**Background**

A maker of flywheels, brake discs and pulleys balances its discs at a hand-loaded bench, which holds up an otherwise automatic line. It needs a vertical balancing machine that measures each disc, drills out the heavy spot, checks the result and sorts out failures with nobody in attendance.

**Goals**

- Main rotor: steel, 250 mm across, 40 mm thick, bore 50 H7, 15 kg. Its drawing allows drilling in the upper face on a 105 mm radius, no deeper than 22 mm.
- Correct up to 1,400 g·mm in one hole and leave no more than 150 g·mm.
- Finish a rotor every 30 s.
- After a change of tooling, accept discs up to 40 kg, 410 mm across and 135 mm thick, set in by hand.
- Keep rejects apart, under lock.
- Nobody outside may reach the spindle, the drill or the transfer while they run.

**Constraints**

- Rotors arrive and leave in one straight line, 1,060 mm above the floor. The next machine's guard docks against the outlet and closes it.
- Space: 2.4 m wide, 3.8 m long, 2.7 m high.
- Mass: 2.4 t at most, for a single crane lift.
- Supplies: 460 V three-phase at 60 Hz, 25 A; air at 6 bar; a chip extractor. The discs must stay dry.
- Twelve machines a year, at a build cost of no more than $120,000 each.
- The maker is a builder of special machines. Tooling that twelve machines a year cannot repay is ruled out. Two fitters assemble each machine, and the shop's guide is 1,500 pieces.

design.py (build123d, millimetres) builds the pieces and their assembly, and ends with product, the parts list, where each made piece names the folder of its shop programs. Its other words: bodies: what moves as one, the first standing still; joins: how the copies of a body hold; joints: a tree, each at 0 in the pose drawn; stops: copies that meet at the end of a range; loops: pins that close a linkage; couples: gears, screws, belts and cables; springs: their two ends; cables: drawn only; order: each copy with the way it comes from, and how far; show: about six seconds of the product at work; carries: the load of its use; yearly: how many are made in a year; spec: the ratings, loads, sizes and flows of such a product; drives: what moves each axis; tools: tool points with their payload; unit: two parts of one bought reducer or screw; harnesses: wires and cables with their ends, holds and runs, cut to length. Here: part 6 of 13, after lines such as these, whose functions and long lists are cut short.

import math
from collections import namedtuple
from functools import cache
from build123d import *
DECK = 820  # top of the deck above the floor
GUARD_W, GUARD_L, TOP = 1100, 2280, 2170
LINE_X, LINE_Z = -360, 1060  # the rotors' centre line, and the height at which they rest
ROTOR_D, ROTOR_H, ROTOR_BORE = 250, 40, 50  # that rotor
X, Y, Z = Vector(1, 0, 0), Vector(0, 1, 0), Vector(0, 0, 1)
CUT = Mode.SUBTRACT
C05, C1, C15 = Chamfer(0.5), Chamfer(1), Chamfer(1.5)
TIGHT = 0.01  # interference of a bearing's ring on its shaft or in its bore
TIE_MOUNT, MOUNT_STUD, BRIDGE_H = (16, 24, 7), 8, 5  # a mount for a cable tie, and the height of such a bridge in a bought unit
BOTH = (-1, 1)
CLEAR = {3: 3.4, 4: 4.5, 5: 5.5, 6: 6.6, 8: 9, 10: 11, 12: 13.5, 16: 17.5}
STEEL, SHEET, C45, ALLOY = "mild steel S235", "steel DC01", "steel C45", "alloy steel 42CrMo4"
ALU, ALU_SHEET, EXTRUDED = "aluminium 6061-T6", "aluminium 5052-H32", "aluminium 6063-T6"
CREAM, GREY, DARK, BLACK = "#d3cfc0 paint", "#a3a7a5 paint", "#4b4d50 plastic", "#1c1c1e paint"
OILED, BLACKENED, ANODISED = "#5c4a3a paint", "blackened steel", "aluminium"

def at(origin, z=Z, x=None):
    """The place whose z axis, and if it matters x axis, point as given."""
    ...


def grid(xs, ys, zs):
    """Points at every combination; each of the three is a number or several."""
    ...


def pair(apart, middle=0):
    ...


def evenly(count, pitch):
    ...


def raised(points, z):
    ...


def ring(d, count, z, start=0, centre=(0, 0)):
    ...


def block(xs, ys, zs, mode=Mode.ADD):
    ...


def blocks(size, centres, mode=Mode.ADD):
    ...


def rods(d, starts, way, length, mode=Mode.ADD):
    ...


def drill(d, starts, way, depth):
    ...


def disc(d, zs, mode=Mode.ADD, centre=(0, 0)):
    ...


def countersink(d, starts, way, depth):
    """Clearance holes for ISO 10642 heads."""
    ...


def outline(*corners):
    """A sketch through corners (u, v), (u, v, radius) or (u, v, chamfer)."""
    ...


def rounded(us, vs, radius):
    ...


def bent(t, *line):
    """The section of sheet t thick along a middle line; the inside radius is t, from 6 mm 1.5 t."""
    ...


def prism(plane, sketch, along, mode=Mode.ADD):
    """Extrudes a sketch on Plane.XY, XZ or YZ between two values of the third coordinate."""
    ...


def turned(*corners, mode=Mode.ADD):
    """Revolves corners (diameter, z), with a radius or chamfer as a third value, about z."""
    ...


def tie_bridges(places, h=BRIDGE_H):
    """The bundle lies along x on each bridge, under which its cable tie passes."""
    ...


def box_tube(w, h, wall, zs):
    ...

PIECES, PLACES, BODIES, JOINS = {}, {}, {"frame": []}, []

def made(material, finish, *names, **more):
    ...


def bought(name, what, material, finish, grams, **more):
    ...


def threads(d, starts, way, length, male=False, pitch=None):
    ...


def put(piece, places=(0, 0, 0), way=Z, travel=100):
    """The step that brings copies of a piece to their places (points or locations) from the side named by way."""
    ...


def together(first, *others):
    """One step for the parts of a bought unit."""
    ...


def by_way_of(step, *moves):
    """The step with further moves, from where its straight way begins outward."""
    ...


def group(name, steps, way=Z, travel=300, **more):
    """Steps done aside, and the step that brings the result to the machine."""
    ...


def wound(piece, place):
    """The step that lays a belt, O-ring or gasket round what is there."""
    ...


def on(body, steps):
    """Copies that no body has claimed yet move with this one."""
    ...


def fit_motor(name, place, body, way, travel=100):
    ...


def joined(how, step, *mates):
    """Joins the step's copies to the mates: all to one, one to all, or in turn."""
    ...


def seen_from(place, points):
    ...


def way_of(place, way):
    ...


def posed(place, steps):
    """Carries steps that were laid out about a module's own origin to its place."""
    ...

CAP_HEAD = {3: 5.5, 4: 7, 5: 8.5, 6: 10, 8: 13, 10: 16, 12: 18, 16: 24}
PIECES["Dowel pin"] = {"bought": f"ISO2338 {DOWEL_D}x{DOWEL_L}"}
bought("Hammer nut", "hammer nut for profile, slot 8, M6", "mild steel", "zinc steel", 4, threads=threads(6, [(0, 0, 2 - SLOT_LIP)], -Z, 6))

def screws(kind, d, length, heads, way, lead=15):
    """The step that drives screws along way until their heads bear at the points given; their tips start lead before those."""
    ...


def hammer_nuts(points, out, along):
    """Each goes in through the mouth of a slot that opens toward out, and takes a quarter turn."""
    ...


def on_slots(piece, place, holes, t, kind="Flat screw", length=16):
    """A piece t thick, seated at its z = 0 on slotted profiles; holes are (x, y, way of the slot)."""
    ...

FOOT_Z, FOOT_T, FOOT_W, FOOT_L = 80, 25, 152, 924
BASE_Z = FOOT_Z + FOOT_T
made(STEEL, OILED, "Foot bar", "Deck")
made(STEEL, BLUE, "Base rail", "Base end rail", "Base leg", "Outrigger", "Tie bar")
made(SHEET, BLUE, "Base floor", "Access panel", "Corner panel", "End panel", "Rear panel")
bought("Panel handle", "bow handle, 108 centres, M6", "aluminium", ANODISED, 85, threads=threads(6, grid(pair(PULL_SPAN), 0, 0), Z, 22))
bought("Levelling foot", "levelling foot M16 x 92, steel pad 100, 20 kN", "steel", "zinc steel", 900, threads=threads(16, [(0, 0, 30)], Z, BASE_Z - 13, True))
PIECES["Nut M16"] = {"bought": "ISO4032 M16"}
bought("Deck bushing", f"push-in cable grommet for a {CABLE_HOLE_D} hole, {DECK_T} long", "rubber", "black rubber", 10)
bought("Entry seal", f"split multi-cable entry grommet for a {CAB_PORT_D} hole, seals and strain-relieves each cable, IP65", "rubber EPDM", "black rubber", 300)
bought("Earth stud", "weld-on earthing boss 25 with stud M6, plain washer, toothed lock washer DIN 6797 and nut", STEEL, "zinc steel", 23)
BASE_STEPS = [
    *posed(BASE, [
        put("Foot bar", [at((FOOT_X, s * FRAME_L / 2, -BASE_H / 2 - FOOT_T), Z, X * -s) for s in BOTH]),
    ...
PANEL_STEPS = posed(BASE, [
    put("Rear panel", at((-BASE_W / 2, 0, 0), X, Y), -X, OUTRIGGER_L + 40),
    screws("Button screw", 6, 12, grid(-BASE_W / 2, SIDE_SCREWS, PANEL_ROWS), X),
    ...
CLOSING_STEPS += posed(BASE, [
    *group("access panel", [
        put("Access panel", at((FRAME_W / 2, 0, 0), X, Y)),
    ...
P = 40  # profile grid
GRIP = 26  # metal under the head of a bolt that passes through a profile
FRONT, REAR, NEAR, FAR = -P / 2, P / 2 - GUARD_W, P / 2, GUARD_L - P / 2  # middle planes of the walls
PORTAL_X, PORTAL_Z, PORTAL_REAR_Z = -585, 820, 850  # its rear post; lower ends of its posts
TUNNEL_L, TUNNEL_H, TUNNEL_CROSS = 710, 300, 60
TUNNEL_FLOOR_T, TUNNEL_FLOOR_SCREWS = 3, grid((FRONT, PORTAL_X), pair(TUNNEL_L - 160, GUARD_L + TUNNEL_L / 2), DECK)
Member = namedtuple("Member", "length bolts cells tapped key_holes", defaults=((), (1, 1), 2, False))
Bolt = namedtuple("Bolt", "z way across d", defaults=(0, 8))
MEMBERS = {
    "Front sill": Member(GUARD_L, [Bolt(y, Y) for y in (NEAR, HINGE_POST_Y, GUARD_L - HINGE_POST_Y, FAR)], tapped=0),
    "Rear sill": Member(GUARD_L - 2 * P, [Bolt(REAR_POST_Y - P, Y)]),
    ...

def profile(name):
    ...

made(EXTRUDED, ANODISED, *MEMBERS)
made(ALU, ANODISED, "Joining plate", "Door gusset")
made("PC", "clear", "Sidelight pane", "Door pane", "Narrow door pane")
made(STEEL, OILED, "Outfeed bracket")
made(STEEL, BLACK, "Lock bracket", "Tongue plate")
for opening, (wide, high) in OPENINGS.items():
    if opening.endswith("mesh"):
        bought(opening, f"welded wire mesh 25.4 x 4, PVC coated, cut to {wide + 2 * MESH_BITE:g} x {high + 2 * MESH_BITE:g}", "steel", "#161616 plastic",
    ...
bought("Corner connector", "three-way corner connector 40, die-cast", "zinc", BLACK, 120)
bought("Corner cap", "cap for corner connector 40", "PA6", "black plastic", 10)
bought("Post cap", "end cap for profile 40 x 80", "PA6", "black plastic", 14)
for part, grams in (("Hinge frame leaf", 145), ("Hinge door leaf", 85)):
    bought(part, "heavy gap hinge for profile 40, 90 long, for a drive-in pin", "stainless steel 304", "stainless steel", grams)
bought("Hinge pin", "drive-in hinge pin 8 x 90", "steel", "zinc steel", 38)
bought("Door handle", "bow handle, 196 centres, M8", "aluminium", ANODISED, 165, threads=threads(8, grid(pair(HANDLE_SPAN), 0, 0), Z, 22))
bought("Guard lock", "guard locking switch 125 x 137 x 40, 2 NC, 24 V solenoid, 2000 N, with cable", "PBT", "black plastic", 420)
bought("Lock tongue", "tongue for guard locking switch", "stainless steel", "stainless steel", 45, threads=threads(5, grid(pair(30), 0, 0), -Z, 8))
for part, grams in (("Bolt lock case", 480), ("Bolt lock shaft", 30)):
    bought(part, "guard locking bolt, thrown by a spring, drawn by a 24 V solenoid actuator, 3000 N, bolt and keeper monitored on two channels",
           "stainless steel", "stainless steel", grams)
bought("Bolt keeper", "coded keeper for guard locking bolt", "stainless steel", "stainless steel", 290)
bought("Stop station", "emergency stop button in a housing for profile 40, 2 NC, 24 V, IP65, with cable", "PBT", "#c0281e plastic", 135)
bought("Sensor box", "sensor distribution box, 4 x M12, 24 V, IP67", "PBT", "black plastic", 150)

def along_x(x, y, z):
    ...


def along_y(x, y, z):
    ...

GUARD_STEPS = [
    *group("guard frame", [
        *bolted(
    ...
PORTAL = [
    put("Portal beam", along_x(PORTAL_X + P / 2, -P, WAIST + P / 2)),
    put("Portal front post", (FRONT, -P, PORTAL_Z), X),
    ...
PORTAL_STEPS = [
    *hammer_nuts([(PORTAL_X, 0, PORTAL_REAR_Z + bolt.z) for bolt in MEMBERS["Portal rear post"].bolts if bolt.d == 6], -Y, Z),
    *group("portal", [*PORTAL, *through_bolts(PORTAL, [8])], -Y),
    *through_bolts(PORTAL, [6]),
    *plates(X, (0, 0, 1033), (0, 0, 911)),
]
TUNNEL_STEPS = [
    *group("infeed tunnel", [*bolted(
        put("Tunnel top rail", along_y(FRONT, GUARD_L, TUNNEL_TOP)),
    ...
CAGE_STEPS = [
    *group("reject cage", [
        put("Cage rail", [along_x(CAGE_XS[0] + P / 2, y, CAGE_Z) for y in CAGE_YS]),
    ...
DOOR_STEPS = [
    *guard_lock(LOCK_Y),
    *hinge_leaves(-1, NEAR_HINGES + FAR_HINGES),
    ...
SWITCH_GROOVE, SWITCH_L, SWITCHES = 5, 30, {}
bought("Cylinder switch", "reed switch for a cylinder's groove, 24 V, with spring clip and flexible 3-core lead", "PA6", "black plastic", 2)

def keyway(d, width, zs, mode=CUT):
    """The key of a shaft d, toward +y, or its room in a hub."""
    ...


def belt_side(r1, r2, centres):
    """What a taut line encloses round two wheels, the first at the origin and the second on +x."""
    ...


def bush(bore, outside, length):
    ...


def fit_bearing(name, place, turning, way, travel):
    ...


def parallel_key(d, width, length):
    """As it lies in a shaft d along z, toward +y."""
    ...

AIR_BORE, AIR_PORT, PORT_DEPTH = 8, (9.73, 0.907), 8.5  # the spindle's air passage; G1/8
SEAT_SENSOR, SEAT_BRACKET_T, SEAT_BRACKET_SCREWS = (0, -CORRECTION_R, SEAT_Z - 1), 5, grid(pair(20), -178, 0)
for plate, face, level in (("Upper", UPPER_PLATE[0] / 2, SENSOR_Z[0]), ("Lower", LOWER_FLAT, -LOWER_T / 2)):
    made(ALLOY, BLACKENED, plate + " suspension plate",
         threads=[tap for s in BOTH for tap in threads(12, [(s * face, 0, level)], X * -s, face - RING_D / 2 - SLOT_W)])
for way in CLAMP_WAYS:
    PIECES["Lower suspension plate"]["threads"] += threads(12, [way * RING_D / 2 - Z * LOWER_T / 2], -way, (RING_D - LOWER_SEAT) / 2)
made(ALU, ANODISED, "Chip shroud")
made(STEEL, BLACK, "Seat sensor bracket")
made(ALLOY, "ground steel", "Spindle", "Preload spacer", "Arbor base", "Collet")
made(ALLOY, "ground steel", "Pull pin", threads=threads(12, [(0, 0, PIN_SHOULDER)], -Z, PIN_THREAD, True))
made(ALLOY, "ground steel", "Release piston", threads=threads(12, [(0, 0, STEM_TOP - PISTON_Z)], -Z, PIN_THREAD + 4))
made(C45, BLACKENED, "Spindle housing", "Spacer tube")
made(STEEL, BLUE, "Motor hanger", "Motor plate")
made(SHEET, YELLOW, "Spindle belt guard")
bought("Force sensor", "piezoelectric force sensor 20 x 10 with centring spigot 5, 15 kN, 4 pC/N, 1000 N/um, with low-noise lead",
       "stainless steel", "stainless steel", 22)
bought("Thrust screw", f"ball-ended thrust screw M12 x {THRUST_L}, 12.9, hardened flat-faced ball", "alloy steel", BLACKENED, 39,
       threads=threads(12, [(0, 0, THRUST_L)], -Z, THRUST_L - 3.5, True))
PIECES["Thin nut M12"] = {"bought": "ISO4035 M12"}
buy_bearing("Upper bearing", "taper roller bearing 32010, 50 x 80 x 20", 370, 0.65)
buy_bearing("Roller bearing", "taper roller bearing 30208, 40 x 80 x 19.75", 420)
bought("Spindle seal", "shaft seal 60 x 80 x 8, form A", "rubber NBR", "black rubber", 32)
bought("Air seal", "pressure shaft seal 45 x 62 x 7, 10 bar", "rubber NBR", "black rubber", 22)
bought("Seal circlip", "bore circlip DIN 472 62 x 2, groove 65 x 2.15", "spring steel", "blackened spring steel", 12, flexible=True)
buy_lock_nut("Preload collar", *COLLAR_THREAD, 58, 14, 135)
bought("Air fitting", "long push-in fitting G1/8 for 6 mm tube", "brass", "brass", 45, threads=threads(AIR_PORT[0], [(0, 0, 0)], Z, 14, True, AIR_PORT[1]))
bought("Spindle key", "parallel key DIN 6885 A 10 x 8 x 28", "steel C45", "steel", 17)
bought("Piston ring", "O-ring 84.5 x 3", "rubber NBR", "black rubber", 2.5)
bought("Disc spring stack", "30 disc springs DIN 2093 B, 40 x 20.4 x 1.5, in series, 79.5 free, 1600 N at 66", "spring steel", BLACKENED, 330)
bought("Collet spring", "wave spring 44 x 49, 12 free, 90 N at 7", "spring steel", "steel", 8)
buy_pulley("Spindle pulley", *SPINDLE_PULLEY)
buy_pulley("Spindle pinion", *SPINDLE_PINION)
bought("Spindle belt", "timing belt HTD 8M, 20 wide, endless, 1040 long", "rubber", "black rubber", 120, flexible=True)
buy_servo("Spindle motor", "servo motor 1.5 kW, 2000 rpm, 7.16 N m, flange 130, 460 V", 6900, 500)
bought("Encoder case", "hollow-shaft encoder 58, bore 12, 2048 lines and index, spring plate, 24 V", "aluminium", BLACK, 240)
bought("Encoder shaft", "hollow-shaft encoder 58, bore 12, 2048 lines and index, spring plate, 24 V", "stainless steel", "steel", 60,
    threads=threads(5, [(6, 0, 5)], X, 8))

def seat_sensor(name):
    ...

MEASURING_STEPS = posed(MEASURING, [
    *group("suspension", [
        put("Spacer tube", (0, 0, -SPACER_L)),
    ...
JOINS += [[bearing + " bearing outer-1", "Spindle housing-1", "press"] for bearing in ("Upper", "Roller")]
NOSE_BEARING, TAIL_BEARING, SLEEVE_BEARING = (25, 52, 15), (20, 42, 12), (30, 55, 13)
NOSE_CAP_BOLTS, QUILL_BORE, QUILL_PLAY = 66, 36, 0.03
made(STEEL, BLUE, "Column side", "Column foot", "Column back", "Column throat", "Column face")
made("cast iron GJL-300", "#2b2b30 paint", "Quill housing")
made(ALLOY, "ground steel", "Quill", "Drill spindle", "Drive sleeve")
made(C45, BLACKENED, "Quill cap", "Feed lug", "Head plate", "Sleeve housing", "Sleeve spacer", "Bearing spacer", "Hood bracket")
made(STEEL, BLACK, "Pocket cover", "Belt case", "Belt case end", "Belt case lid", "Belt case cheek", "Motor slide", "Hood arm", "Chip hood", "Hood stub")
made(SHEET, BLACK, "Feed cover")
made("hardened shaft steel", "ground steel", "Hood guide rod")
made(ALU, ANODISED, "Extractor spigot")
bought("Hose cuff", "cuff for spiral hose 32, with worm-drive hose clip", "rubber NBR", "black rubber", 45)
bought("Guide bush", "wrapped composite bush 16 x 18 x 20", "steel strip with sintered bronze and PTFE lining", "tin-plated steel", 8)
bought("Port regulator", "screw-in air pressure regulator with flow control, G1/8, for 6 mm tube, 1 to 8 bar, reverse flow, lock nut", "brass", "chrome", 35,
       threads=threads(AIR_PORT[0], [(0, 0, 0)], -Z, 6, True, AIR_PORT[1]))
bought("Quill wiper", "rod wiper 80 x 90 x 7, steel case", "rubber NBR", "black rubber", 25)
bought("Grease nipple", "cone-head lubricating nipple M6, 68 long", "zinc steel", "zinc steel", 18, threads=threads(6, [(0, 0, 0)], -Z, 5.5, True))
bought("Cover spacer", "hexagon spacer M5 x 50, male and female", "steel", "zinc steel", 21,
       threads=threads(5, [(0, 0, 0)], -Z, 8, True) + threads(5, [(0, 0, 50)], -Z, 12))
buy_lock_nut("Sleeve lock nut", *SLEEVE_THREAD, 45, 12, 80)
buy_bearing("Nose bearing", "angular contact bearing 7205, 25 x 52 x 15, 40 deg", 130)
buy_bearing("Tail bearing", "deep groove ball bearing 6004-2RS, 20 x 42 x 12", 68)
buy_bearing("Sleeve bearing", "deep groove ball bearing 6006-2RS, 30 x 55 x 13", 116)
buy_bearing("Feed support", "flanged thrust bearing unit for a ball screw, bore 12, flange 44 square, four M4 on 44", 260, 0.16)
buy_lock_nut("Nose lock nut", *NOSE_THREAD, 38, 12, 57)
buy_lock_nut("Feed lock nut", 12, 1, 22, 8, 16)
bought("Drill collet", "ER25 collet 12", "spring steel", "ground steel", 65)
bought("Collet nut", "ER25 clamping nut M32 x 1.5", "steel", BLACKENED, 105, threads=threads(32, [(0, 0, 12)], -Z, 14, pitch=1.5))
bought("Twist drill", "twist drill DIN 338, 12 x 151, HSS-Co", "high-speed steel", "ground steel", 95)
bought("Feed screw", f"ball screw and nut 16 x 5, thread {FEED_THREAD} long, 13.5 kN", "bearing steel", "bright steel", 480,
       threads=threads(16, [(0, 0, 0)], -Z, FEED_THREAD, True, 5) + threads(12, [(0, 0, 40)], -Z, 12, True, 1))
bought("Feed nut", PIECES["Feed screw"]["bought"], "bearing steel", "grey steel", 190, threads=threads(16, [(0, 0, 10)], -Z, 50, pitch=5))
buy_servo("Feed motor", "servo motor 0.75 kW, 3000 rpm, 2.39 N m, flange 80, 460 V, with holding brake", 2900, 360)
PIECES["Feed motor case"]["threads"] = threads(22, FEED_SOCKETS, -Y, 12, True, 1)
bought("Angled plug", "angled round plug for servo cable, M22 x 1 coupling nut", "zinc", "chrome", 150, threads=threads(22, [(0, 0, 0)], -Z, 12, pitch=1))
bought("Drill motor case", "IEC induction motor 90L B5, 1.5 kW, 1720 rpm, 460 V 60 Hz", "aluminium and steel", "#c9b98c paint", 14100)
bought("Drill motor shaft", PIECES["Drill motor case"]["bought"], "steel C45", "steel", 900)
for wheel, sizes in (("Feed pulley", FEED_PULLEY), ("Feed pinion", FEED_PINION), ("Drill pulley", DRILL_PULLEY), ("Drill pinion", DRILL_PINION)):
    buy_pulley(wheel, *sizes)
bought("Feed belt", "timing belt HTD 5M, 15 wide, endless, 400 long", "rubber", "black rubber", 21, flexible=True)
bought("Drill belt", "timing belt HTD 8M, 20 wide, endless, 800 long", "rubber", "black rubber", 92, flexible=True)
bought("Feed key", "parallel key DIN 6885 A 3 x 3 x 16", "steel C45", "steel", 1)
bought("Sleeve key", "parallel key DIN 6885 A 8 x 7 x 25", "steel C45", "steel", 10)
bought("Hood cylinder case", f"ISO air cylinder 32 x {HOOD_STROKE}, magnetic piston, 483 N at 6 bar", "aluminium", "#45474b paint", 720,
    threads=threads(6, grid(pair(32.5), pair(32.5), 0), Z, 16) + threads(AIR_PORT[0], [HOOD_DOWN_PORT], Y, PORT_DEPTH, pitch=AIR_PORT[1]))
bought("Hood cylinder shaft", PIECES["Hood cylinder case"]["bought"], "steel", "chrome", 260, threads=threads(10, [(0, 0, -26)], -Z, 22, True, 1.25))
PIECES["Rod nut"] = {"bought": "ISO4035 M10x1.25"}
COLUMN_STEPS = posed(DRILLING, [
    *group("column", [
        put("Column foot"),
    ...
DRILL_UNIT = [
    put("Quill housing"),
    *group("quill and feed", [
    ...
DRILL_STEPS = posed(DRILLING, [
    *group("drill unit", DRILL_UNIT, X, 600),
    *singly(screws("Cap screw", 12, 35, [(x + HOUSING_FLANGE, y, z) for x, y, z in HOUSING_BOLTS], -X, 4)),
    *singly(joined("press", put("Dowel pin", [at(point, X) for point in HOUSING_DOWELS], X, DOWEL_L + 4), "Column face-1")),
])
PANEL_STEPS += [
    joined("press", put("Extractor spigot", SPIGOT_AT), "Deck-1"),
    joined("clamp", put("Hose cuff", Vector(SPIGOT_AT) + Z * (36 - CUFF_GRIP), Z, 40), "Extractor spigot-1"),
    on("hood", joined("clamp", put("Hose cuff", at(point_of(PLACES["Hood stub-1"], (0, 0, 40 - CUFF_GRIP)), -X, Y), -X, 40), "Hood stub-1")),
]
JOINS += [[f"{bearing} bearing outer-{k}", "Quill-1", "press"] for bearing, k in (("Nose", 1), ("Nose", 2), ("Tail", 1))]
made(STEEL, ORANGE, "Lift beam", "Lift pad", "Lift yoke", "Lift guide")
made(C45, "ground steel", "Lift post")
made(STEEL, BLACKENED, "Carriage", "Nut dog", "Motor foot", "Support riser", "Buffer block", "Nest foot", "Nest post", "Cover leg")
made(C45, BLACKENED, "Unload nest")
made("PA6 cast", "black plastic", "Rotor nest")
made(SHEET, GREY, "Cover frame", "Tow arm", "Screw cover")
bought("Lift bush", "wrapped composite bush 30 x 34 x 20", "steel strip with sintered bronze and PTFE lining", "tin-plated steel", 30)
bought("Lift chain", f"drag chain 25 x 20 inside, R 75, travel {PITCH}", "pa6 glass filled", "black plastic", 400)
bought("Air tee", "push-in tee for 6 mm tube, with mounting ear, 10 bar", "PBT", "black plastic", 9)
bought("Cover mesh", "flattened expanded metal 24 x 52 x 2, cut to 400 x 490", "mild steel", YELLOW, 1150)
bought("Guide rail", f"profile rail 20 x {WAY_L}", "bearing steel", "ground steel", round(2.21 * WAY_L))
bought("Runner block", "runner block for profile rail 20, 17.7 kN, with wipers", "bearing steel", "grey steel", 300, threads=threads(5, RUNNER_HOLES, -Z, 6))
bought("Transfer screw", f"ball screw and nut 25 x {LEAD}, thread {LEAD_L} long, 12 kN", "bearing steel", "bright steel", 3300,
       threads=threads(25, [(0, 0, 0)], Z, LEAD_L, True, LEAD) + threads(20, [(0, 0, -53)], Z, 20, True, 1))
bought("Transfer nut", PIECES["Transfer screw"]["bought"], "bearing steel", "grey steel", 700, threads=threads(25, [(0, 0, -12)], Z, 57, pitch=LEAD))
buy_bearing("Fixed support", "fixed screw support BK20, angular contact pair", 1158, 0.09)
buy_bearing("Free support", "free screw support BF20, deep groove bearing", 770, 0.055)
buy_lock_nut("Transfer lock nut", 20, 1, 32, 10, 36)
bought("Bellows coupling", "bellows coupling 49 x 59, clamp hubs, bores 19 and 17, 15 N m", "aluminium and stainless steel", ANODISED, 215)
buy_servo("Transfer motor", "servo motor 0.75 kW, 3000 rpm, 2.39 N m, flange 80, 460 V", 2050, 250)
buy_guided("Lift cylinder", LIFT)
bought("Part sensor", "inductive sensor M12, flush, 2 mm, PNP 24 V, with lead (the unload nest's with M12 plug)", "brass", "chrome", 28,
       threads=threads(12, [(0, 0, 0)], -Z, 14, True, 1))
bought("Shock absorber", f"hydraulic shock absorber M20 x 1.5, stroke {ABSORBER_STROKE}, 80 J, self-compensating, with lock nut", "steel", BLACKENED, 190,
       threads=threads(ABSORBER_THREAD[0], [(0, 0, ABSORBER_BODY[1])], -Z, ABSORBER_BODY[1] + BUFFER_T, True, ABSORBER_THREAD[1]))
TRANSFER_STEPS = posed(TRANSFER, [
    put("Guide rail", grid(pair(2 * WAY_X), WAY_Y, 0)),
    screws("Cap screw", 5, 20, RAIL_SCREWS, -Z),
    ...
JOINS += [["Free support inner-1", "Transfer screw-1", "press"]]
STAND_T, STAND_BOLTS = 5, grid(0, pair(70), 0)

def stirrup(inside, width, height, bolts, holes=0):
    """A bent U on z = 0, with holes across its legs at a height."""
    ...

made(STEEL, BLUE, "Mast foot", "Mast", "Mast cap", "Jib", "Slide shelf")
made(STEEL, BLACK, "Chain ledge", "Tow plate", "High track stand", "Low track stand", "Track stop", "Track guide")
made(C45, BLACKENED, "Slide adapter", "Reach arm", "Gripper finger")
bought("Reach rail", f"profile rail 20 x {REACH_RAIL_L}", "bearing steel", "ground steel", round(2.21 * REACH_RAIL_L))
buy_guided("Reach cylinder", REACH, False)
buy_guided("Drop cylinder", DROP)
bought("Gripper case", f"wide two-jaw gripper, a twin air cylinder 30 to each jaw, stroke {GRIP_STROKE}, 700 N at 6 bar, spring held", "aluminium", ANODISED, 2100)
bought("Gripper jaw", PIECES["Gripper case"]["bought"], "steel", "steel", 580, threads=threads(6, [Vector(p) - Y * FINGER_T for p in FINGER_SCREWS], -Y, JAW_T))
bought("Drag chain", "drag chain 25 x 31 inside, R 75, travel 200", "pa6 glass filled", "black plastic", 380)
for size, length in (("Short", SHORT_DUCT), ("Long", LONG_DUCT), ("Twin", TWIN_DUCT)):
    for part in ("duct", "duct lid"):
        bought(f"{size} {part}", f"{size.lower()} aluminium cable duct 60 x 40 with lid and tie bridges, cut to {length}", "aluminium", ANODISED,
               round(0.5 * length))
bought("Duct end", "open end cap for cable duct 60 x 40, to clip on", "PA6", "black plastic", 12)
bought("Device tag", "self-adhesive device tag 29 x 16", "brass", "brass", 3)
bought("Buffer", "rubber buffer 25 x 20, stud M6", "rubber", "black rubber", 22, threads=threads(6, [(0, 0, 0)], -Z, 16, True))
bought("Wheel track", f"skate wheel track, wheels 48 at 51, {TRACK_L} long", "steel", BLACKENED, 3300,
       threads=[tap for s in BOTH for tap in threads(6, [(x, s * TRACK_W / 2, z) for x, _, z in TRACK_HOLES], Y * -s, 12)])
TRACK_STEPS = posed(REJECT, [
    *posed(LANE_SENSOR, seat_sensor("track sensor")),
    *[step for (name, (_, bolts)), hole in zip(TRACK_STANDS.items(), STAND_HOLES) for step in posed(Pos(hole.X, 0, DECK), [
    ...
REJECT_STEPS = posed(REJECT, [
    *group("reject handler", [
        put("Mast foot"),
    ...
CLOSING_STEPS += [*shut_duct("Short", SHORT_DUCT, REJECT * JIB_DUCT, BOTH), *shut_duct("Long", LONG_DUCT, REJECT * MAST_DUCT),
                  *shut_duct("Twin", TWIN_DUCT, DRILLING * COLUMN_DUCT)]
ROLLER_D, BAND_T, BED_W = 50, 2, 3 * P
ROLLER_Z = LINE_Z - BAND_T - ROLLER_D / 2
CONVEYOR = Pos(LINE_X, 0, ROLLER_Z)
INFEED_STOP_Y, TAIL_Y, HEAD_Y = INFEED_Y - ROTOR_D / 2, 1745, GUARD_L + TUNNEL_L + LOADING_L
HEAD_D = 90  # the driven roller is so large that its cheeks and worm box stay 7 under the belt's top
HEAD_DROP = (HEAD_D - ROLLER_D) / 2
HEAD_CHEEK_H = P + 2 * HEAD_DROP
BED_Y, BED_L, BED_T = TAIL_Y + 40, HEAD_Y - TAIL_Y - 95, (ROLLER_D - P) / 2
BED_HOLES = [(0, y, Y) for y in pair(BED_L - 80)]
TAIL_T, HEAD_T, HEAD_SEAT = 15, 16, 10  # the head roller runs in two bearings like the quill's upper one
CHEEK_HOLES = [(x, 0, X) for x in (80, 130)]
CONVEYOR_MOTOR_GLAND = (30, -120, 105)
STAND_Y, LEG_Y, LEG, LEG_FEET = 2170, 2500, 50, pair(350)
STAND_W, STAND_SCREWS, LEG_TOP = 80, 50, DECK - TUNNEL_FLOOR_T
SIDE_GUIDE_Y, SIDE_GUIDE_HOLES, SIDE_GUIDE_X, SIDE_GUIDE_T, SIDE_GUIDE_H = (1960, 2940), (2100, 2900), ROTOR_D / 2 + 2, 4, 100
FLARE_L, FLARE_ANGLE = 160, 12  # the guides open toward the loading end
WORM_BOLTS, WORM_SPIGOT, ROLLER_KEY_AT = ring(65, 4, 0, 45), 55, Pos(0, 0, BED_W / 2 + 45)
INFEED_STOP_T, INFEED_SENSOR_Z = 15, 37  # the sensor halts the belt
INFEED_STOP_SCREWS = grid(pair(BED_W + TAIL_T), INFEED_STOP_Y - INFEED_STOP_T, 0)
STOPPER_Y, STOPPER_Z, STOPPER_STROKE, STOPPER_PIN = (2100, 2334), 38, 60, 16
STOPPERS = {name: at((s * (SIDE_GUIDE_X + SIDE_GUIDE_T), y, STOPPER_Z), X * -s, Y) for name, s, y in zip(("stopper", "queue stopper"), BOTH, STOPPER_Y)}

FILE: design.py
QUEUE_SENSOR = Pos(100, STOPPER_Y[1] - ROTOR_D / 2 - SEAT_SENSOR[1], DECK - ROLLER_Z)  # under the first rotor's rim
STOPPER_W, STOPPER_L, STOPPER_NOSE, STOPPER_HOLES = 44, 115, 36, grid(pair(56), 0, -8)
STOPPER_SWITCH = ((SWITCH_GROOVE - STOPPER_W) / 2, 0, -STOPPER_NOSE - 5)
CHEEK_L, CROWN = 145, 0.8
HEAD_JOURNAL = (BED_W / 2 + HEAD_SEAT - TAIL_BEARING[2], BED_W / 2 + HEAD_SEAT)
JACK_X, JACK_SCREW = (CHEEK_L + 3, CHEEK_L + 28), (13, HEAD_T / 2)  # behind each head cheek; its screw has 12 of take-up
JACK_HOLES, JACK_TENON, JACK_THREAD = [(sum(JACK_X) / 2, 0, X)], 2, 9
HEAD_END, NIP_GAP, ROLLER_GUARD_T = HEAD_D / 2 + 7, 4, 2
NIP_BAR_Y, NIP_BAR_H, NIP_BAR_HOLES = HEAD_Y - 75, 40, [(x, 0, Y) for x in pair(2 * P)]
ROLLER_GUARD_SCREWS = grid(pair(BED_W + HEAD_T - 2), HEAD_END + ROLLER_GUARD_T, 0)
MEMBERS["Conveyor beam"] = Member(BED_L, cells=(3, 1), tapped=0)


def make_conveyor_beam():
    return profile("Conveyor beam")


def make_slider_bed():
    with BuildPart() as bed:
        block(BED_W - 2, BED_L, (0, BED_T))
        countersink(6, raised(BED_HOLES, BED_T), -Z, BED_T)
    return bed.part


def make_tail_cheek():
    """Seats on the beam's side, which lies toward +x, and stays where it is set: it carries the infeed stop."""
    end = INFEED_STOP_Y - TAIL_Y
    with BuildPart() as cheek:
        block((end, CHEEK_L), P, (0, TAIL_T))
        countersink(6, raised(CHEEK_HOLES, TAIL_T), -Z, TAIL_T)
        disc(CLEAR[8], (0, TAIL_T), CUT)
        drill(6, [(end, 0, TAIL_T / 2)], X, 16)
    return cheek.part


def make_head_cheek():
    """Holds a bearing of the head roller, and outside the side of a worm box 030. Its upper two screw holes are used; it slides to tension and track the belt."""
    with BuildPart() as cheek:
        prism(Plane.XY, rounded((-HEAD_END, CHEEK_L), HEAD_CHEEK_H, 3), (0, HEAD_T))
        disc(QUILL_BORE, (0, HEAD_T), CUT)
        disc(TAIL_BEARING[1] - TIGHT, (0, HEAD_SEAT), CUT)
        disc(WORM_SPIGOT + 1, (HEAD_T - 3, HEAD_T), CUT)
        drill(5, [(-HEAD_END, 0, HEAD_T / 2 - 1)], X, 14)
        countersink(6, grid([x for x, _, _ in CHEEK_HOLES], pair(2 * HEAD_DROP), HEAD_T), -Z, HEAD_T)
        countersink(6, WORM_BOLTS, Z, HEAD_T)
    return cheek.part


def make_nip_bar():
    """Hangs under the beam between the cheeks, and keeps fingers from where the belt runs onto the head roller."""
    with BuildPart() as bar:
        block(BED_W - 2, 20, (0, NIP_BAR_H))
        drill(CLEAR[6], raised(NIP_BAR_HOLES, 0), Z, GRIP)
        drill(CAP_HEAD[6] + 1, raised(NIP_BAR_HOLES, GRIP), Z, NIP_BAR_H)
    return bar.part


def make_jack_block():
    """Its tenon lies in the beam's slot; both sides have a screw hole, and the upper one is used."""
    with BuildPart() as jack:
        block(JACK_X, P, (0, HEAD_T))
        block(JACK_X, 8, (-JACK_TENON, 0))
        countersink(6, raised(JACK_HOLES, HEAD_T), -Z, P)
        drill(6, grid(JACK_X[0], pair(2 * JACK_SCREW[0]), JACK_SCREW[1]), X, P)
        drill(CLEAR[6], grid(JACK_X[0] + JACK_THREAD, pair(2 * JACK_SCREW[0]), JACK_SCREW[1]), X, P)
    return jack.part


def make_head_roller():
    """Crowned, so that the belt keeps to its middle."""
    (shoulder, end), seat, tip = HEAD_JOURNAL, TAIL_BEARING[0] + TIGHT, BED_W / 2 + 75
    half = [(HEAD_D, shoulder / 3), (HEAD_D - CROWN, shoulder - 2, C1), (25, shoulder - 2), (25, shoulder), (seat, shoulder)]
    with BuildPart() as roller:
        turned((0, -end), (seat, -end, C05), *[(d, -z, *edge) for d, z, *edge in reversed(half)], *half, (seat, end), (14, end + 2), (14, tip, C1), (0, tip))
        add(ROLLER_KEY_AT * make_roller_key(), mode=CUT)
    return roller.part


def make_roller_guard():
    """Covers the driven roller's end, and the nip at which the belt runs onto it; two lips close the sides under the cheeks."""
    t = ROLLER_GUARD_T
    floor, lip, (left, right) = -HEAD_D / 2 - BAND_T - NIP_GAP - t / 2, -HEAD_CHEEK_H / 2 - 1, pair(BED_W + t)
    with BuildPart() as guard:
        prism(Plane.YZ, bent(t, (HEAD_END + t / 2, 0), (HEAD_END + t / 2, floor), (0, floor)), BED_W - 3 * t)
        prism(Plane.XZ, bent(t, (left, lip), (left, floor), (right, floor), (right, lip)), (-120, HEAD_END - 2 * t))
        prism(Plane.XZ, rounded(BED_W + 2 * HEAD_T - 2, HEAD_CHEEK_H, 3), (HEAD_END, HEAD_END + t))
        drill(CLEAR[5], ROLLER_GUARD_SCREWS, -Y, t)
    return guard.part


def make_roller_key():
    return parallel_key(14, 5, 40)


def make_tail_roller():
    half = BED_W / 2 - 2
    with BuildPart() as shell:
        disc(ROLLER_D, 2 * half)
        disc(14.1, 2 * half, CUT)
    return shell.part


def make_tail_axle():
    with BuildPart() as axle:
        disc(14, BED_W)
        rods(20, grid(0, 0, (-BED_W / 2, BED_W / 2 - 1.9)), Z, 1.9)
        drill(8, grid(0, 0, (-BED_W / 2, BED_W / 2 - 16)), Z, 16)
    return axle.part


def make_conveyor_belt():
    with BuildPart() as loop:
        for out, mode in ((BAND_T, Mode.ADD), (0, CUT)):
            prism(Plane.XY, belt_side(ROLLER_D / 2 + out, HEAD_D / 2 + out, math.hypot(HEAD_Y - TAIL_Y, HEAD_DROP)), BED_W - 10, mode)
    return loop.part


def make_conveyor_motor_case():
    """The worm box's side lies on z = 0; the motor hangs toward -y."""
    with BuildPart() as case:
        prism(Plane.XY, rounded((-57, 40), 80, 10), (0, 58))
        disc(WORM_SPIGOT - 0.03, (-2.5, 60.5))
        for d, start, length in ((54, 30, 27), (90, 57, 10), (112, 67, 110), (120, 177, 58)):
            rods(d, [(-30, -start, 29)], -Y, length)
        block(pair(76, -30), (-160, -80), (70, 125))  # terminal box
        rods(24, [CONVEYOR_MOTOR_GLAND], -X, 22)  # cable gland M20
        disc(25.1, (-2.5, 60.5), CUT)
        disc(44.1, pair(20.1, 29), CUT)
        drill(6, WORM_BOLTS, Z, 11)
    return case.part


def make_conveyor_motor_shaft():
    with BuildPart() as hub:
        disc(25, (-2.5, 60.5))
        disc(44, pair(20, 29))
        disc(14, 130, CUT)
        keyway(14, 5, 130)
    return hub.part


def make_infeed_stop():
    with BuildPart() as stop:
        prism(Plane.XZ, rounded(BED_W + 2 * TAIL_T + 6, (-P / 2, 47), 3), (INFEED_STOP_Y - INFEED_STOP_T, INFEED_STOP_Y))
        countersink(6, INFEED_STOP_SCREWS, Y, INFEED_STOP_T)
        drill(12, [(0, INFEED_STOP_Y, INFEED_SENSOR_Z)], -Y, INFEED_STOP_T)  # M12 x 1
        drill_for_mounts("Infeed stop-1", INFEED_STOP_T)
    return stop.part


def make_side_guide():
    """The rear one; turned over about the stoppers' level it is the front one."""
    x, (start, knee) = -SIDE_GUIDE_X - SIDE_GUIDE_T / 2, SIDE_GUIDE_Y
    mouth = Vector(x, knee) + Y.rotate(Axis.Z, FLARE_ANGLE) * FLARE_L
    pins = grid(0, STOPPER_Y, STOPPER_Z)
    with BuildPart() as guide:
        prism(Plane.XY, bent(SIDE_GUIDE_T, (x, start), (x, knee), (mouth.X, mouth.Y)), pair(SIDE_GUIDE_H, STOPPER_Z))
        fillet(guide.edges().filter_by(lambda edge: math.isclose(edge.length, SIDE_GUIDE_T)), 6)
        drill(CLEAR[6], grid(0, SIDE_GUIDE_HOLES, (0, 2 * STOPPER_Z)), -X, ROTOR_D)
        drill(STOPPER_PIN + 2, pins, -X, ROTOR_D)
        drill(5, [(0, y + u, z) for _, y, z in pins for u, _, _ in STOPPER_HOLES], -X, ROTOR_D)
    return guide.part


def make_stopper_case():
    """Its flange's face lies on z = 0; the air enters at the back."""
    with BuildPart() as case:
        prism(Plane.XY, rounded(70, 38, 4), (STOPPER_HOLES[0][2], 0))
        prism(Plane.XY, rounded(STOPPER_W, 38, 4), (-STOPPER_L, 0))
        block(pair(SWITCH_GROOVE, STOPPER_SWITCH[0]), SWITCH_GROOVE, (-STOPPER_L, -12), CUT)
        drill(AIR_PORT[0], [(0, 0, -STOPPER_L)], Z, PORT_DEPTH)
        disc(32, (-STOPPER_NOSE - 10 - STOPPER_STROKE, -STOPPER_NOSE), CUT)
        disc(STOPPER_PIN + 0.1, (-STOPPER_NOSE, 0), CUT)
        drill(CLEAR[5], STOPPER_HOLES, Z, STOPPER_NOSE)
    return case.part


def make_stopper_shaft():
    with BuildPart() as pin:
        turned((0, -STOPPER_NOSE), (STOPPER_PIN, -STOPPER_NOSE), (STOPPER_PIN, STOPPER_STROKE + 1, 3), (0, STOPPER_STROKE + 1))
        disc(31.9, (-STOPPER_NOSE - 10, -STOPPER_NOSE))
    return pin.part


def make_guide_spacer():
    return bush(CLEAR[6], 20, SIDE_GUIDE_X - BED_W / 2)


def make_conveyor_stand():
    return stirrup(BED_W, STAND_W, ROLLER_Z - DECK, STAND_BOLTS, pair(STAND_SCREWS))


def make_leg_bar():
    with BuildPart() as bar:
        block(2 * LEG_FEET[1] + LEG, LEG + 10, (FOOT_Z, BASE_Z))
        drill(16, grid(LEG_FEET, 0, FOOT_Z), Z, FOOT_T)
    return bar.part


def make_leg_tube():
    with BuildPart() as tube:
        box_tube(LEG, LEG, 3, (BASE_Z, LEG_TOP - 16))
    return tube.part


def make_leg_plate():
    with BuildPart() as plate:
        block(STAND_W, 100, (LEG_TOP - 16, LEG_TOP))
        drill(8, raised(STAND_BOLTS, LEG_TOP), -Z, 16)
    return plate.part


def make_tunnel_floor():
    """Closes the tunnel from below, and carries its sills on the conveyor's leg."""
    with BuildPart() as floor:
        prism(Plane.XY, rounded((PORTAL_X - 15, FRONT + 15), (GUARD_L + 1, GUARD_L + TUNNEL_L - 1), 4), (LEG_TOP, DECK))
        drill(CLEAR[6], TUNNEL_FLOOR_SCREWS, -Z, TUNNEL_FLOOR_T)
        drill(CLEAR[8], seen_from(Pos(LINE_X, LEG_Y, DECK) * Rot(Z=90), STAND_BOLTS), -Z, TUNNEL_FLOOR_T)
    return floor.part


made(EXTRUDED, ANODISED, "Conveyor beam")
made("UHMW-PE", "white plastic", "Slider bed")
made(ALU, ANODISED, "Tail cheek", "Head cheek", "Nip bar", "Jack block", "Guide spacer")
made(ALU_SHEET, ANODISED, "Tunnel floor")
made(C45, BLACKENED, "Head roller", "Infeed stop")
made("stainless steel 304", "stainless steel", "Side guide", "Roller guard")
made(STEEL, OILED, "Conveyor stand", "Leg bar", "Leg tube", "Leg plate")
bought("Roller key", "parallel key DIN 6885 A 5 x 5 x 40", "steel C45", "steel", 8)
bought("Tail roller", "conveyor roller 50, 120 between frames, tapped M8", "steel", "zinc steel", 330)

bought("Tail axle", PIECES["Tail roller"]["bought"], "steel", "zinc steel", 140,
    threads=[tap for s in BOTH for tap in threads(8, [(0, 0, s * BED_W / 2)], Z * -s, 16)])
bought("Conveyor belt", "flat accumulation belt, low-friction fabric on both faces, 110 x 2, endless, 3270 long", "rubber", "black rubber", 890,
       flexible=True)  # drawn stretched by 0.5 %
bought("Stopper case", f"stopper air cylinder 32 x {STOPPER_STROKE}, single acting, spring return, magnetic piston, 440 N at 6 bar", "aluminium", ANODISED, 380,
       threads=threads(AIR_PORT[0], [(0, 0, -STOPPER_L)], Z, PORT_DEPTH, pitch=AIR_PORT[1]))
bought("Stopper shaft", PIECES["Stopper case"]["bought"], "steel", "steel", 210)
bought("Conveyor motor case", "worm gear motor 030, ratio 30, 0.18 kW, 55 rpm, 20 N m, 460 V 60 Hz", "aluminium and steel", GREY, 5200,
    threads=threads(6, WORM_BOLTS, Z, 11))
bought("Conveyor motor shaft", PIECES["Conveyor motor case"]["bought"], "cast iron and bronze", "steel", 150)

TAIL_CHEEKS = [at((s * BED_W / 2, TAIL_Y, 0), X * s, Y) for s in BOTH]
HEAD_CHEEKS = [at((s * BED_W / 2, HEAD_Y, 0), X * s, -Y) for s in BOTH]
HEAD_ROLLER = at((0, HEAD_Y, -HEAD_DROP), -X, -Y)


def fit_stopper(name):
    cylinder, switch = fit_motor("Stopper", (0, 0, 0), name + " pin", -Z, 70), put("Cylinder switch", STOPPER_SWITCH, -X, 8)
    SWITCHES[name] = {1: switch["put"][0]}  # at the outer end only
    return posed(STOPPERS[name], [cylinder, screws("Button screw", 5, 12, STOPPER_HOLES, Z), joined("clamp", switch, cylinder["put"][0]),
                                  put("Port regulator", at((0, 0, -STOPPER_L), -Z, X), -Z, 20)])


def head_cheek(place, driven=False):
    """The worm box is screwed to its cheek from the roller's side, so both go onto the keyed shaft together."""
    axis = Pos(0, -HEAD_DROP * way_of(place, Y).Z)
    cheek = put("Head cheek", axis)
    bearing = fit_bearing("Tail bearing", axis * Pos(0, 0, HEAD_SEAT - TAIL_BEARING[2]), "head roller", -Z, 20)
    drive = posed(axis, [fit_motor("Conveyor motor", (0, 0, HEAD_T), "head roller", Z), screws("Flat screw", 6, 25, WORM_BOLTS, Z)]) if driven else []
    JOINS.extend([[bearing["put"][0], cheek["put"][0], "press"], [bearing["put"][1], "Head roller-1", "press"]])
    return posed(place, [
        *hammer_nuts(raised(CHEEK_HOLES, 0), Z, X),
        *group(cheek["put"][0] + " with its bearing", [cheek, bearing, *drive], Z, 100),
        screws("Flat screw", 6, 25, raised(CHEEK_HOLES, HEAD_T), -Z),
        *on_slots("Jack block", Pos(), JACK_HOLES, HEAD_T, length=25),
        screws("Cap screw", 6, 45, [(CHEEK_L + 45, JACK_SCREW[0] * way_of(place, Y).Z, JACK_SCREW[1])], -X),
    ])


TUNNEL_STEPS += [
    *hammer_nuts(TUNNEL_FLOOR_SCREWS, -Z, Y),
    put("Tunnel floor", way=-Z),
    screws("Button screw", 6, 12, raised(TUNNEL_FLOOR_SCREWS, LEG_TOP), Z),
]
STOPPER_STEPS = {name: fit_stopper(name) for name in STOPPERS}
CONVEYOR_STEPS = posed(CONVEYOR, [
    *group("conveyor leg", posed(Pos(0, LEG_Y, -ROLLER_Z), [
        put("Leg bar"),
        joined("weld", put("Leg tube"), "Leg bar-1"),
        joined("weld", put("Leg plate", Rot(Z=90)), "Leg tube-1"),
        put("Levelling foot", grid(LEG_FEET, 0, 0), -Z, 60),
        put("Nut M16", grid(LEG_FEET, 0, BASE_Z), Z, 30),
    ]), Y, 600),
    *[step for y in (STAND_Y, LEG_Y) for step in posed(Pos(0, y, DECK - ROLLER_Z) * Rot(Z=90), [
        put("Conveyor stand"), screws("Button screw", 8, 25, raised(STAND_BOLTS, STAND_T), -Z)])],
    *group("conveyor", [
        put("Conveyor beam", along_y(0, BED_Y, 0)),
        *on_slots("Slider bed", Pos(0, BED_Y + BED_L / 2, P / 2), BED_HOLES, BED_T),
        *on_slots("Nip bar", at((0, NIP_BAR_Y, -P / 2), -Z, X), NIP_BAR_HOLES, GRIP, "Cap screw", 35),
        on("head roller", put("Head roller", HEAD_ROLLER)),
        on("head roller", put("Roller key", HEAD_ROLLER * ROLLER_KEY_AT)),
        *head_cheek(HEAD_CHEEKS[0], driven=True),
        *head_cheek(HEAD_CHEEKS[1]),
        *[step for place in TAIL_CHEEKS for step in on_slots("Tail cheek", place, CHEEK_HOLES, TAIL_T, length=25)],
        together(put("Tail axle", along_x(0, TAIL_Y, 0)), on("tail roller", put("Tail roller", along_x(0, TAIL_Y, 0)))),
        *[screws("Button screw", 8, 25, [(s * (BED_W / 2 + TAIL_T), TAIL_Y, 0)], X * -s) for s in BOTH],
        wound("Conveyor belt", at((0, TAIL_Y, 0), X, (0, HEAD_Y - TAIL_Y, -HEAD_DROP))),
        *posed(Pos(0, HEAD_Y, -HEAD_DROP), [put("Roller guard", way=Y, travel=200), screws("Button screw", 5, 12, ROLLER_GUARD_SCREWS, -Y)]),
        put("Infeed stop", way=-Y),
        screws("Flat screw", 6, 25, INFEED_STOP_SCREWS, Y),
        put("Part sensor", at((0, INFEED_STOP_Y - 1, INFEED_SENSOR_Z), Y), -Y, 30),
        *[step for s, place in zip(BOTH, (Pos(), Pos(0, 0, 2 * STOPPER_Z) * Rot(Y=180))) for step in (
            *hammer_nuts(grid(s * BED_W / 2, (*pair(STAND_SCREWS, STAND_Y), *pair(STAND_SCREWS, LEG_Y), *SIDE_GUIDE_HOLES), 0), X * s, Y),
            put("Guide spacer", [at((s * BED_W / 2, y, 0), X * s) for y in SIDE_GUIDE_HOLES], X * s),
            put("Side guide", place, X * s),
            screws("Cap screw", 6, 80, grid(s * (SIDE_GUIDE_X + SIDE_GUIDE_T), SIDE_GUIDE_HOLES, 0), X * -s))],
        *STOPPER_STEPS["queue stopper"],
    ], path=[Z * 35, Y * 1400]),
    *[by_way_of(screws("Button screw", 6, 16, grid(s * (BED_W / 2 + STAND_T), pair(STAND_SCREWS, y), 0), X * -s), Z * 80, Y * 1400)
      for s in BOTH for y in (STAND_Y, LEG_Y)],
    *STOPPER_STEPS["stopper"],
    *posed(QUEUE_SENSOR, seat_sensor("queue sensor")),
])

# ---------------------------------------------------------------- control pendant on its arm

ARM_POST, ARM_POST_TOP, ARM_FOOT_T = (-740, 2060), 2330, 16
ARM_FOOT_BOLTS = grid(pair(124, ARM_POST[0]), pair(124, ARM_POST[1]), DECK + ARM_FOOT_T)
PIVOT_OUT, PIVOT_Z = 80, 2180
PIVOT = Pos(ARM_POST[0] + P + PIVOT_OUT, ARM_POST[1], 0)
PIVOT_PLATE, PIVOT_T = (PIVOT_Z - 240, PIVOT_Z - 50), 20  # bolted through the post
PIVOT_SCREWS = grid(PIVOT_T - PIVOT_OUT, pair(P), pair(160, sum(PIVOT_PLATE) / 2))
ARM_W, ARM_H, ARM_WALL, ARM_L, ARM_Z, ARM_HEADING = 75, 120, 4, 1325, 2268, -49.5
ARM_GROOVES = pair(ARM_W - 20)  # fine lines along the tube's bevels and over the elbow's cap
SOCKET_T, SOCKET_L, ARM_START, ARM_SHORT = 6, 36, 62, 62  # the arm stops short of the two axes
ARM = PIVOT * Rot(Z=ARM_HEADING)
ELBOW = ARM * Pos(ARM_L, 0, ARM_Z)
ELBOW_SEAM = (-52, -28)  # where the cap begins, along the arm and in height
PENDANT_W, PENDANT_H, PENDANT_X, PENDANT_TOP = 776, 536, (-160, 70), 1764  # x from the drop tube; the screen faces -x
PENDANT_FLUTES = evenly(15, 14)
PENDANT = Pos(ELBOW.position.X, ELBOW.position.Y, PENDANT_TOP - PENDANT_H / 2)
PENDANT_CORNER, PENDANT_WALL, PENDANT_HANGER_T, BEZEL_T = 36, 5, 3, 13
PENDANT_SCREWS = [(y, z) for y in pair(PENDANT_W - P) for z in pair(PENDANT_H - P)]
SWIVEL_H, SWIVEL_BOLTS, SWIVEL_TURN, SWIVEL_PEG = 24, ring(104, 4, 0, 45), 155, 54
DROP_TUBE_L = ARM_Z + ELBOW_SEAM[1] - PENDANT_TOP - SWIVEL_H
SCREEN_AT, STOP_AT, BUTTONS_AT = (70, 40), (-270, 140), [(-270, z) for z in (30, -40, -110)]
PANEL_CLAMPS = [at((x, s * 145, -18), Z, X * s) for x in pair(280) for s in BOTH]
CHILLER, CHILLER_Y = (100, 156, 400), -222
CHILLER_SCREWS = grid(0, pair(120), pair(360))
BACK_STRIP_Y = -50
TERMINALS_AT, TERMINAL_WAYS, PENDANT_LEVELS = at((PENDANT_X[1], 0, -225), -X, Y), evenly(12, 8), (9, 16, 23)  # on the back, inside
PENDANT_BRIDGE, ELBOW_BRIDGE, PANEL_BRIDGE = at((0, -105, 3), Z, -Y), at((-40, 0, 0), Z, -X), at((170, -120, -75), -Z, X)  # for cable ties
PANEL_SOCKETS = grid((0, 50), -145, -55)  # RJ45 and 24 V, in the touch panel's underside
MEMBERS["Arm post"] = Member(ARM_POST_TOP - DECK - ARM_FOOT_T, [Bolt(z - DECK - ARM_FOOT_T, X, y) for _, y, z in PIVOT_SCREWS], (2, 2))


def make_arm_post():
    return profile("Arm post")


def make_arm_foot():
    with BuildPart() as foot:
        prism(Plane.XY, rounded(pair(156, ARM_POST[0]), pair(156, ARM_POST[1]), 8), (DECK, DECK + ARM_FOOT_T))
        drill(CLEAR[12], ARM_FOOT_BOLTS, -Z, ARM_FOOT_T)
        countersink(8, grid(pair(P, ARM_POST[0]), pair(P, ARM_POST[1]), DECK), Z, ARM_FOOT_T)
    return foot.part


def arm_section(grow=0):
    """Its long side lies along the sketch's first axis; the corners are broadly bevelled."""
    u, v, bevel = ARM_H / 2 + grow, ARM_W / 2 + grow, 16 + 0.6 * grow
    quarter = [(u, v - bevel), (u - bevel, v)]
    half = quarter + [(-a, b) for a, b in reversed(quarter)]
    return outline(*[(s * a, s * b, 10 + grow) for s in BOTH for a, b in half])


def upright_section(grow=0, z=0):
    return Pos(0, z) * Rot(Z=90) * arm_section(grow)


def socket_screws(x, z):
    return [screws("Button screw", 8, 25, [(x, s * (ARM_W / 2 + SOCKET_T), z)], Y * -s) for s in BOTH]


def arm_tube(length):
    with BuildPart() as tube:
        prism(Plane.XY, arm_section(), (0, length))
        prism(Plane.XY, arm_section(-ARM_WALL), (0, length), CUT)
        blocks((16, 10, length), grid(0, pair(ARM_W - 14), length / 2))  # ribs that take the screws
        drill(1.5, grid(pair(ARM_H - 12), ARM_GROOVES, 0), Z, length)
        drill(8, grid(0, -ARM_W, (SOCKET_L / 2, length - SOCKET_L / 2)), Y, 2 * ARM_W)
    return tube.part

def make_pendant_arm():
    return arm_tube(ARM_L - ARM_START - ARM_SHORT)


def make_drop_tube():
    return arm_tube(DROP_TUBE_L)


def journal(z, play=0):
    """The collared neck, from z down, on which a joint of the arm turns."""
    return (0, z), (76 + play, z), (76 + play, z - 8 + play / 2), (88 + play, z - 8 + play / 2), (88 + play, z - 14), (0, z - 14)


def make_wall_joint_base():
    with BuildPart() as base:
        block((-PIVOT_OUT, PIVOT_T - PIVOT_OUT), 2 * P, (PIVOT_PLATE[0], PIVOT_Z))
        block((-PIVOT_OUT, 0), 2 * P, (PIVOT_Z - 50, PIVOT_Z))
        prism(Plane.XZ, outline((-PIVOT_OUT, PIVOT_PLATE[0]), (-34, PIVOT_Z - 50), (-PIVOT_OUT, PIVOT_Z - 50)), 14)
        turned((0, PIVOT_Z), (136, PIVOT_Z), (136, PIVOT_Z - 50, 14), (0, PIVOT_Z - 50))
        turned(*journal(PIVOT_Z, 0.1), mode=CUT)
        disc(60, (PIVOT_Z - 50, PIVOT_Z), CUT)
        drill(8, PIVOT_SCREWS, -X, PIVOT_T)
    return base.part


def make_wall_joint_head():
    top, mouth = ARM_Z + ARM_H / 2 + SOCKET_T + 4, ARM_START + SOCKET_L
    with BuildPart() as head:
        turned((0, PIVOT_Z), (120, PIVOT_Z), (120, top, 14), (0, top))
        turned(*journal(PIVOT_Z))
        prism(Plane.YZ, upright_section(SOCKET_T, ARM_Z), (0, mouth))
        prism(Plane.YZ, upright_section(0, ARM_Z), (ARM_START, mouth), CUT)
        prism(Plane.YZ, upright_section(-ARM_WALL, ARM_Z), (-35, mouth), CUT)
        disc(60, (PIVOT_Z - 20, ARM_Z), CUT)
        drill(CLEAR[8], [(mouth - SOCKET_L / 2, -ARM_W, ARM_Z)], Y, 2 * ARM_W)
    return head.part


def elbow_skin(grow):
    """Flat on top and outside, with a broad round between them and rounded edges."""
    out = ARM_H / 2 + grow
    with BuildPart() as skin:
        prism(Plane.XZ, outline((ELBOW_SEAM[0], ELBOW_SEAM[1]), (out, ELBOW_SEAM[1]), (out, out + 4, 62 + grow), (ELBOW_SEAM[0], out + 4)), ARM_W + 2 * grow)
        rim = [edge for edge in skin.edges() if abs(edge.center().Y) > 1 and edge.center().X > ELBOW_SEAM[0] + 1 and edge.center().Z > ELBOW_SEAM[1] + 1]
        fillet(rim, 22 + grow)
    return skin.part


def make_arm_elbow():
    (seam_x, seam_z), mouth = ELBOW_SEAM, -ARM_SHORT - SOCKET_L
    with BuildPart() as elbow:
        prism(Plane.YZ, upright_section(SOCKET_T), (mouth, seam_x))
        prism(Plane.XY, arm_section(SOCKET_T), (seam_z - SOCKET_L, seam_z))
        block((mouth, 0), ARM_W + 2 * SOCKET_T, (seam_z - 14, seam_z))
        block((ARM_H / 2 - 6, ARM_H / 2 + 3), 20, (seam_z, seam_z + 20))  # lug for the cap's screw
        prism(Plane.YZ, upright_section(), (mouth, -ARM_SHORT), CUT)
        prism(Plane.XY, arm_section(), (seam_z - 2 * SOCKET_L, seam_z), CUT)
        prism(Plane.YZ, rounded(56, (seam_z + 4, 44), 8), (mouth, seam_x), CUT)
        drill(CLEAR[8], [(mouth + SOCKET_L / 2, -ARM_W, 0), (0, -ARM_W, seam_z - SOCKET_L / 2)], Y, 2 * ARM_W)
        drill(5, [(0, 0, seam_z + 12)], X, ARM_H)
        prism(Plane.XZ, outline((-ARM_SHORT, seam_z), (seam_x, seam_z), (seam_x + 20, -4), (seam_x + 20, 0), (-ARM_SHORT, 0)), TIE_MOUNT[1])
        tie_bridges([ELBOW_BRIDGE])
    return elbow.part


def make_elbow_cap():
    """Two shallow grooves run over its back."""
    outer, under_grooves, inner = elbow_skin(SOCKET_T), elbow_skin(SOCKET_T - 0.8), elbow_skin(3)
    with BuildPart() as cap:
        add(outer)
        blocks((2 * ARM_H, 1.5, 2 * ARM_H), grid(0, ARM_GROOVES, 0), CUT)
        add(under_grooves)
        add(inner, mode=CUT)
        drill(CLEAR[5], [(0, 0, ELBOW_SEAM[1] + 12)], X, ARM_H)
    return cap.part


def make_swivel_flange():
    """Stands on the pendant's roof."""
    with BuildPart() as flange:
        turned((60, 0), (136, 0), (136, SWIVEL_H - 6, 5), (60, SWIVEL_H - 6))
        turned(*journal(SWIVEL_H - 6, 0.1), mode=CUT)
        drill(6, SWIVEL_BOLTS, Z, 14)
        with BuildSketch(Plane.XY.offset(SWIVEL_H - 6)):
            with BuildLine(mode=Mode.PRIVATE) as way:
                CenterArc((0, 0), SWIVEL_PEG, ARM_HEADING - SWIVEL_TURN, 2 * SWIVEL_TURN)
            SlotArc(way.edge(), 5.1)
        extrude(amount=-3.5, mode=CUT)
    return flange.part


def make_swivel_socket():
    with BuildPart() as socket:
        prism(Plane.XY, arm_section(SOCKET_T), (SWIVEL_H - 6, SWIVEL_H + SOCKET_L))
        turned(*journal(SWIVEL_H - 6))
        prism(Plane.XY, arm_section(), (SWIVEL_H, SWIVEL_H + SOCKET_L), CUT)
        disc(60, (0, SWIVEL_H), CUT)
        disc(5, (0, SWIVEL_H), CUT, (SWIVEL_PEG, 0))  # the stop screw keeps the cable from winding up
        drill(CLEAR[8], [(0, -ARM_W, SWIVEL_H + SOCKET_L / 2)], Y, 2 * ARM_W)
    return socket.part


def pendant_wall(size):
    """Ribbed outside, on z = 0; its ends go into the corners' grooves."""
    length = size - 2 * PENDANT_CORNER
    (x0, x1), flutes = PENDANT_X, [(sum(PENDANT_X) / 2 + x + u, v) for x in PENDANT_FLUTES for u, v in ((-3.5, 0), (0, -0.7), (3.5, 0))]
    prism(Plane.XZ, outline((x0, -PENDANT_WALL), (x0, 0), *flutes, (x1, 0), (x1, -PENDANT_WALL)), length)
    block(PENDANT_X, length + 16, (-PENDANT_WALL, -2))


def make_pendant_side():
    with BuildPart() as side:
        pendant_wall(PENDANT_H)
    return side.part


def make_pendant_floor():
    with BuildPart() as floor:
        pendant_wall(PENDANT_W)
    return floor.part


def make_pendant_roof():
    with BuildPart() as roof:
        pendant_wall(PENDANT_W)
        disc(60, 20, CUT)
        drill(CLEAR[6], SWIVEL_BOLTS, -Z, PENDANT_WALL)
    return roof.part


def make_pendant_hanger():  # a channel under the roof, which carries it from corner to corner
    web = -PENDANT_WALL - PENDANT_HANGER_T / 2
    with BuildPart() as hanger:
        prism(Plane.XZ, bent(PENDANT_HANGER_T, (-64, web - 30), (-64, web), (64, web), (64, web - 30)), PENDANT_W - 2 * PENDANT_CORNER - 4)
        disc(76, 20, CUT)  # its cut edge stands back from the swivel's smooth bore, in which the cable runs
        drill(CLEAR[6], SWIVEL_BOLTS, -Z, 10)
    return hanger.part


def make_pendant_corner():
    """Runs along x about its middle; the case's edge is the x axis, the case lies toward -y and -z."""
    c, depth, sink = PENDANT_CORNER, PENDANT_X[1] - PENDANT_X[0], 0.7
    inside = (-c, -16), (-16, -c)
    with BuildPart() as edge:
        prism(Plane.YZ, outline((0, 0, 18), (-c, 0), *inside, (0, -c)), depth)
        blocks((1.5, 3 * c, 3 * c), grid(PENDANT_FLUTES, 0, 0), CUT)  # the walls' flutes run on round it
        prism(Plane.YZ, outline((-sink, -sink, 18 - sink), (-c, -sink), *inside, (-sink, -c)), depth)
        block(depth, (-c, 8 - c), (-PENDANT_WALL, -2), CUT)
        block(depth, (-PENDANT_WALL, -2), (-c, 8 - c), CUT)
        drill(6, grid((-depth / 2, depth / 2 - 16), -P / 2, -P / 2), X, 16)
    return edge.part


def pendant_plate(xs):
    prism(Plane.YZ, rounded(PENDANT_W, PENDANT_H, 18), xs)
    drill(CLEAR[6], [(xs[0], y, z) for y, z in PENDANT_SCREWS], X, 3)


def make_pendant_front():
    x = PENDANT_X[0]
    with BuildPart() as plate:
        pendant_plate((x - 3, x))
        blocks((10, 396, 291), [(x, *SCREEN_AT)], CUT)
        drill(22.3, [(x, *place) for place in (STOP_AT, *BUTTONS_AT)], -X, 3)
    return plate.part


def make_pendant_back():
    x = PENDANT_X[1]
    with BuildPart() as plate:
        pendant_plate((x, x + 3))
        prism(Plane.YZ, rounded(pair(110, CHILLER_Y), 300, 6), (x, x + 3), CUT)
        drill(CLEAR[6], [(x, CHILLER_Y + y, z) for _, y, z in CHILLER_SCREWS], X, 3)
    return plate.part
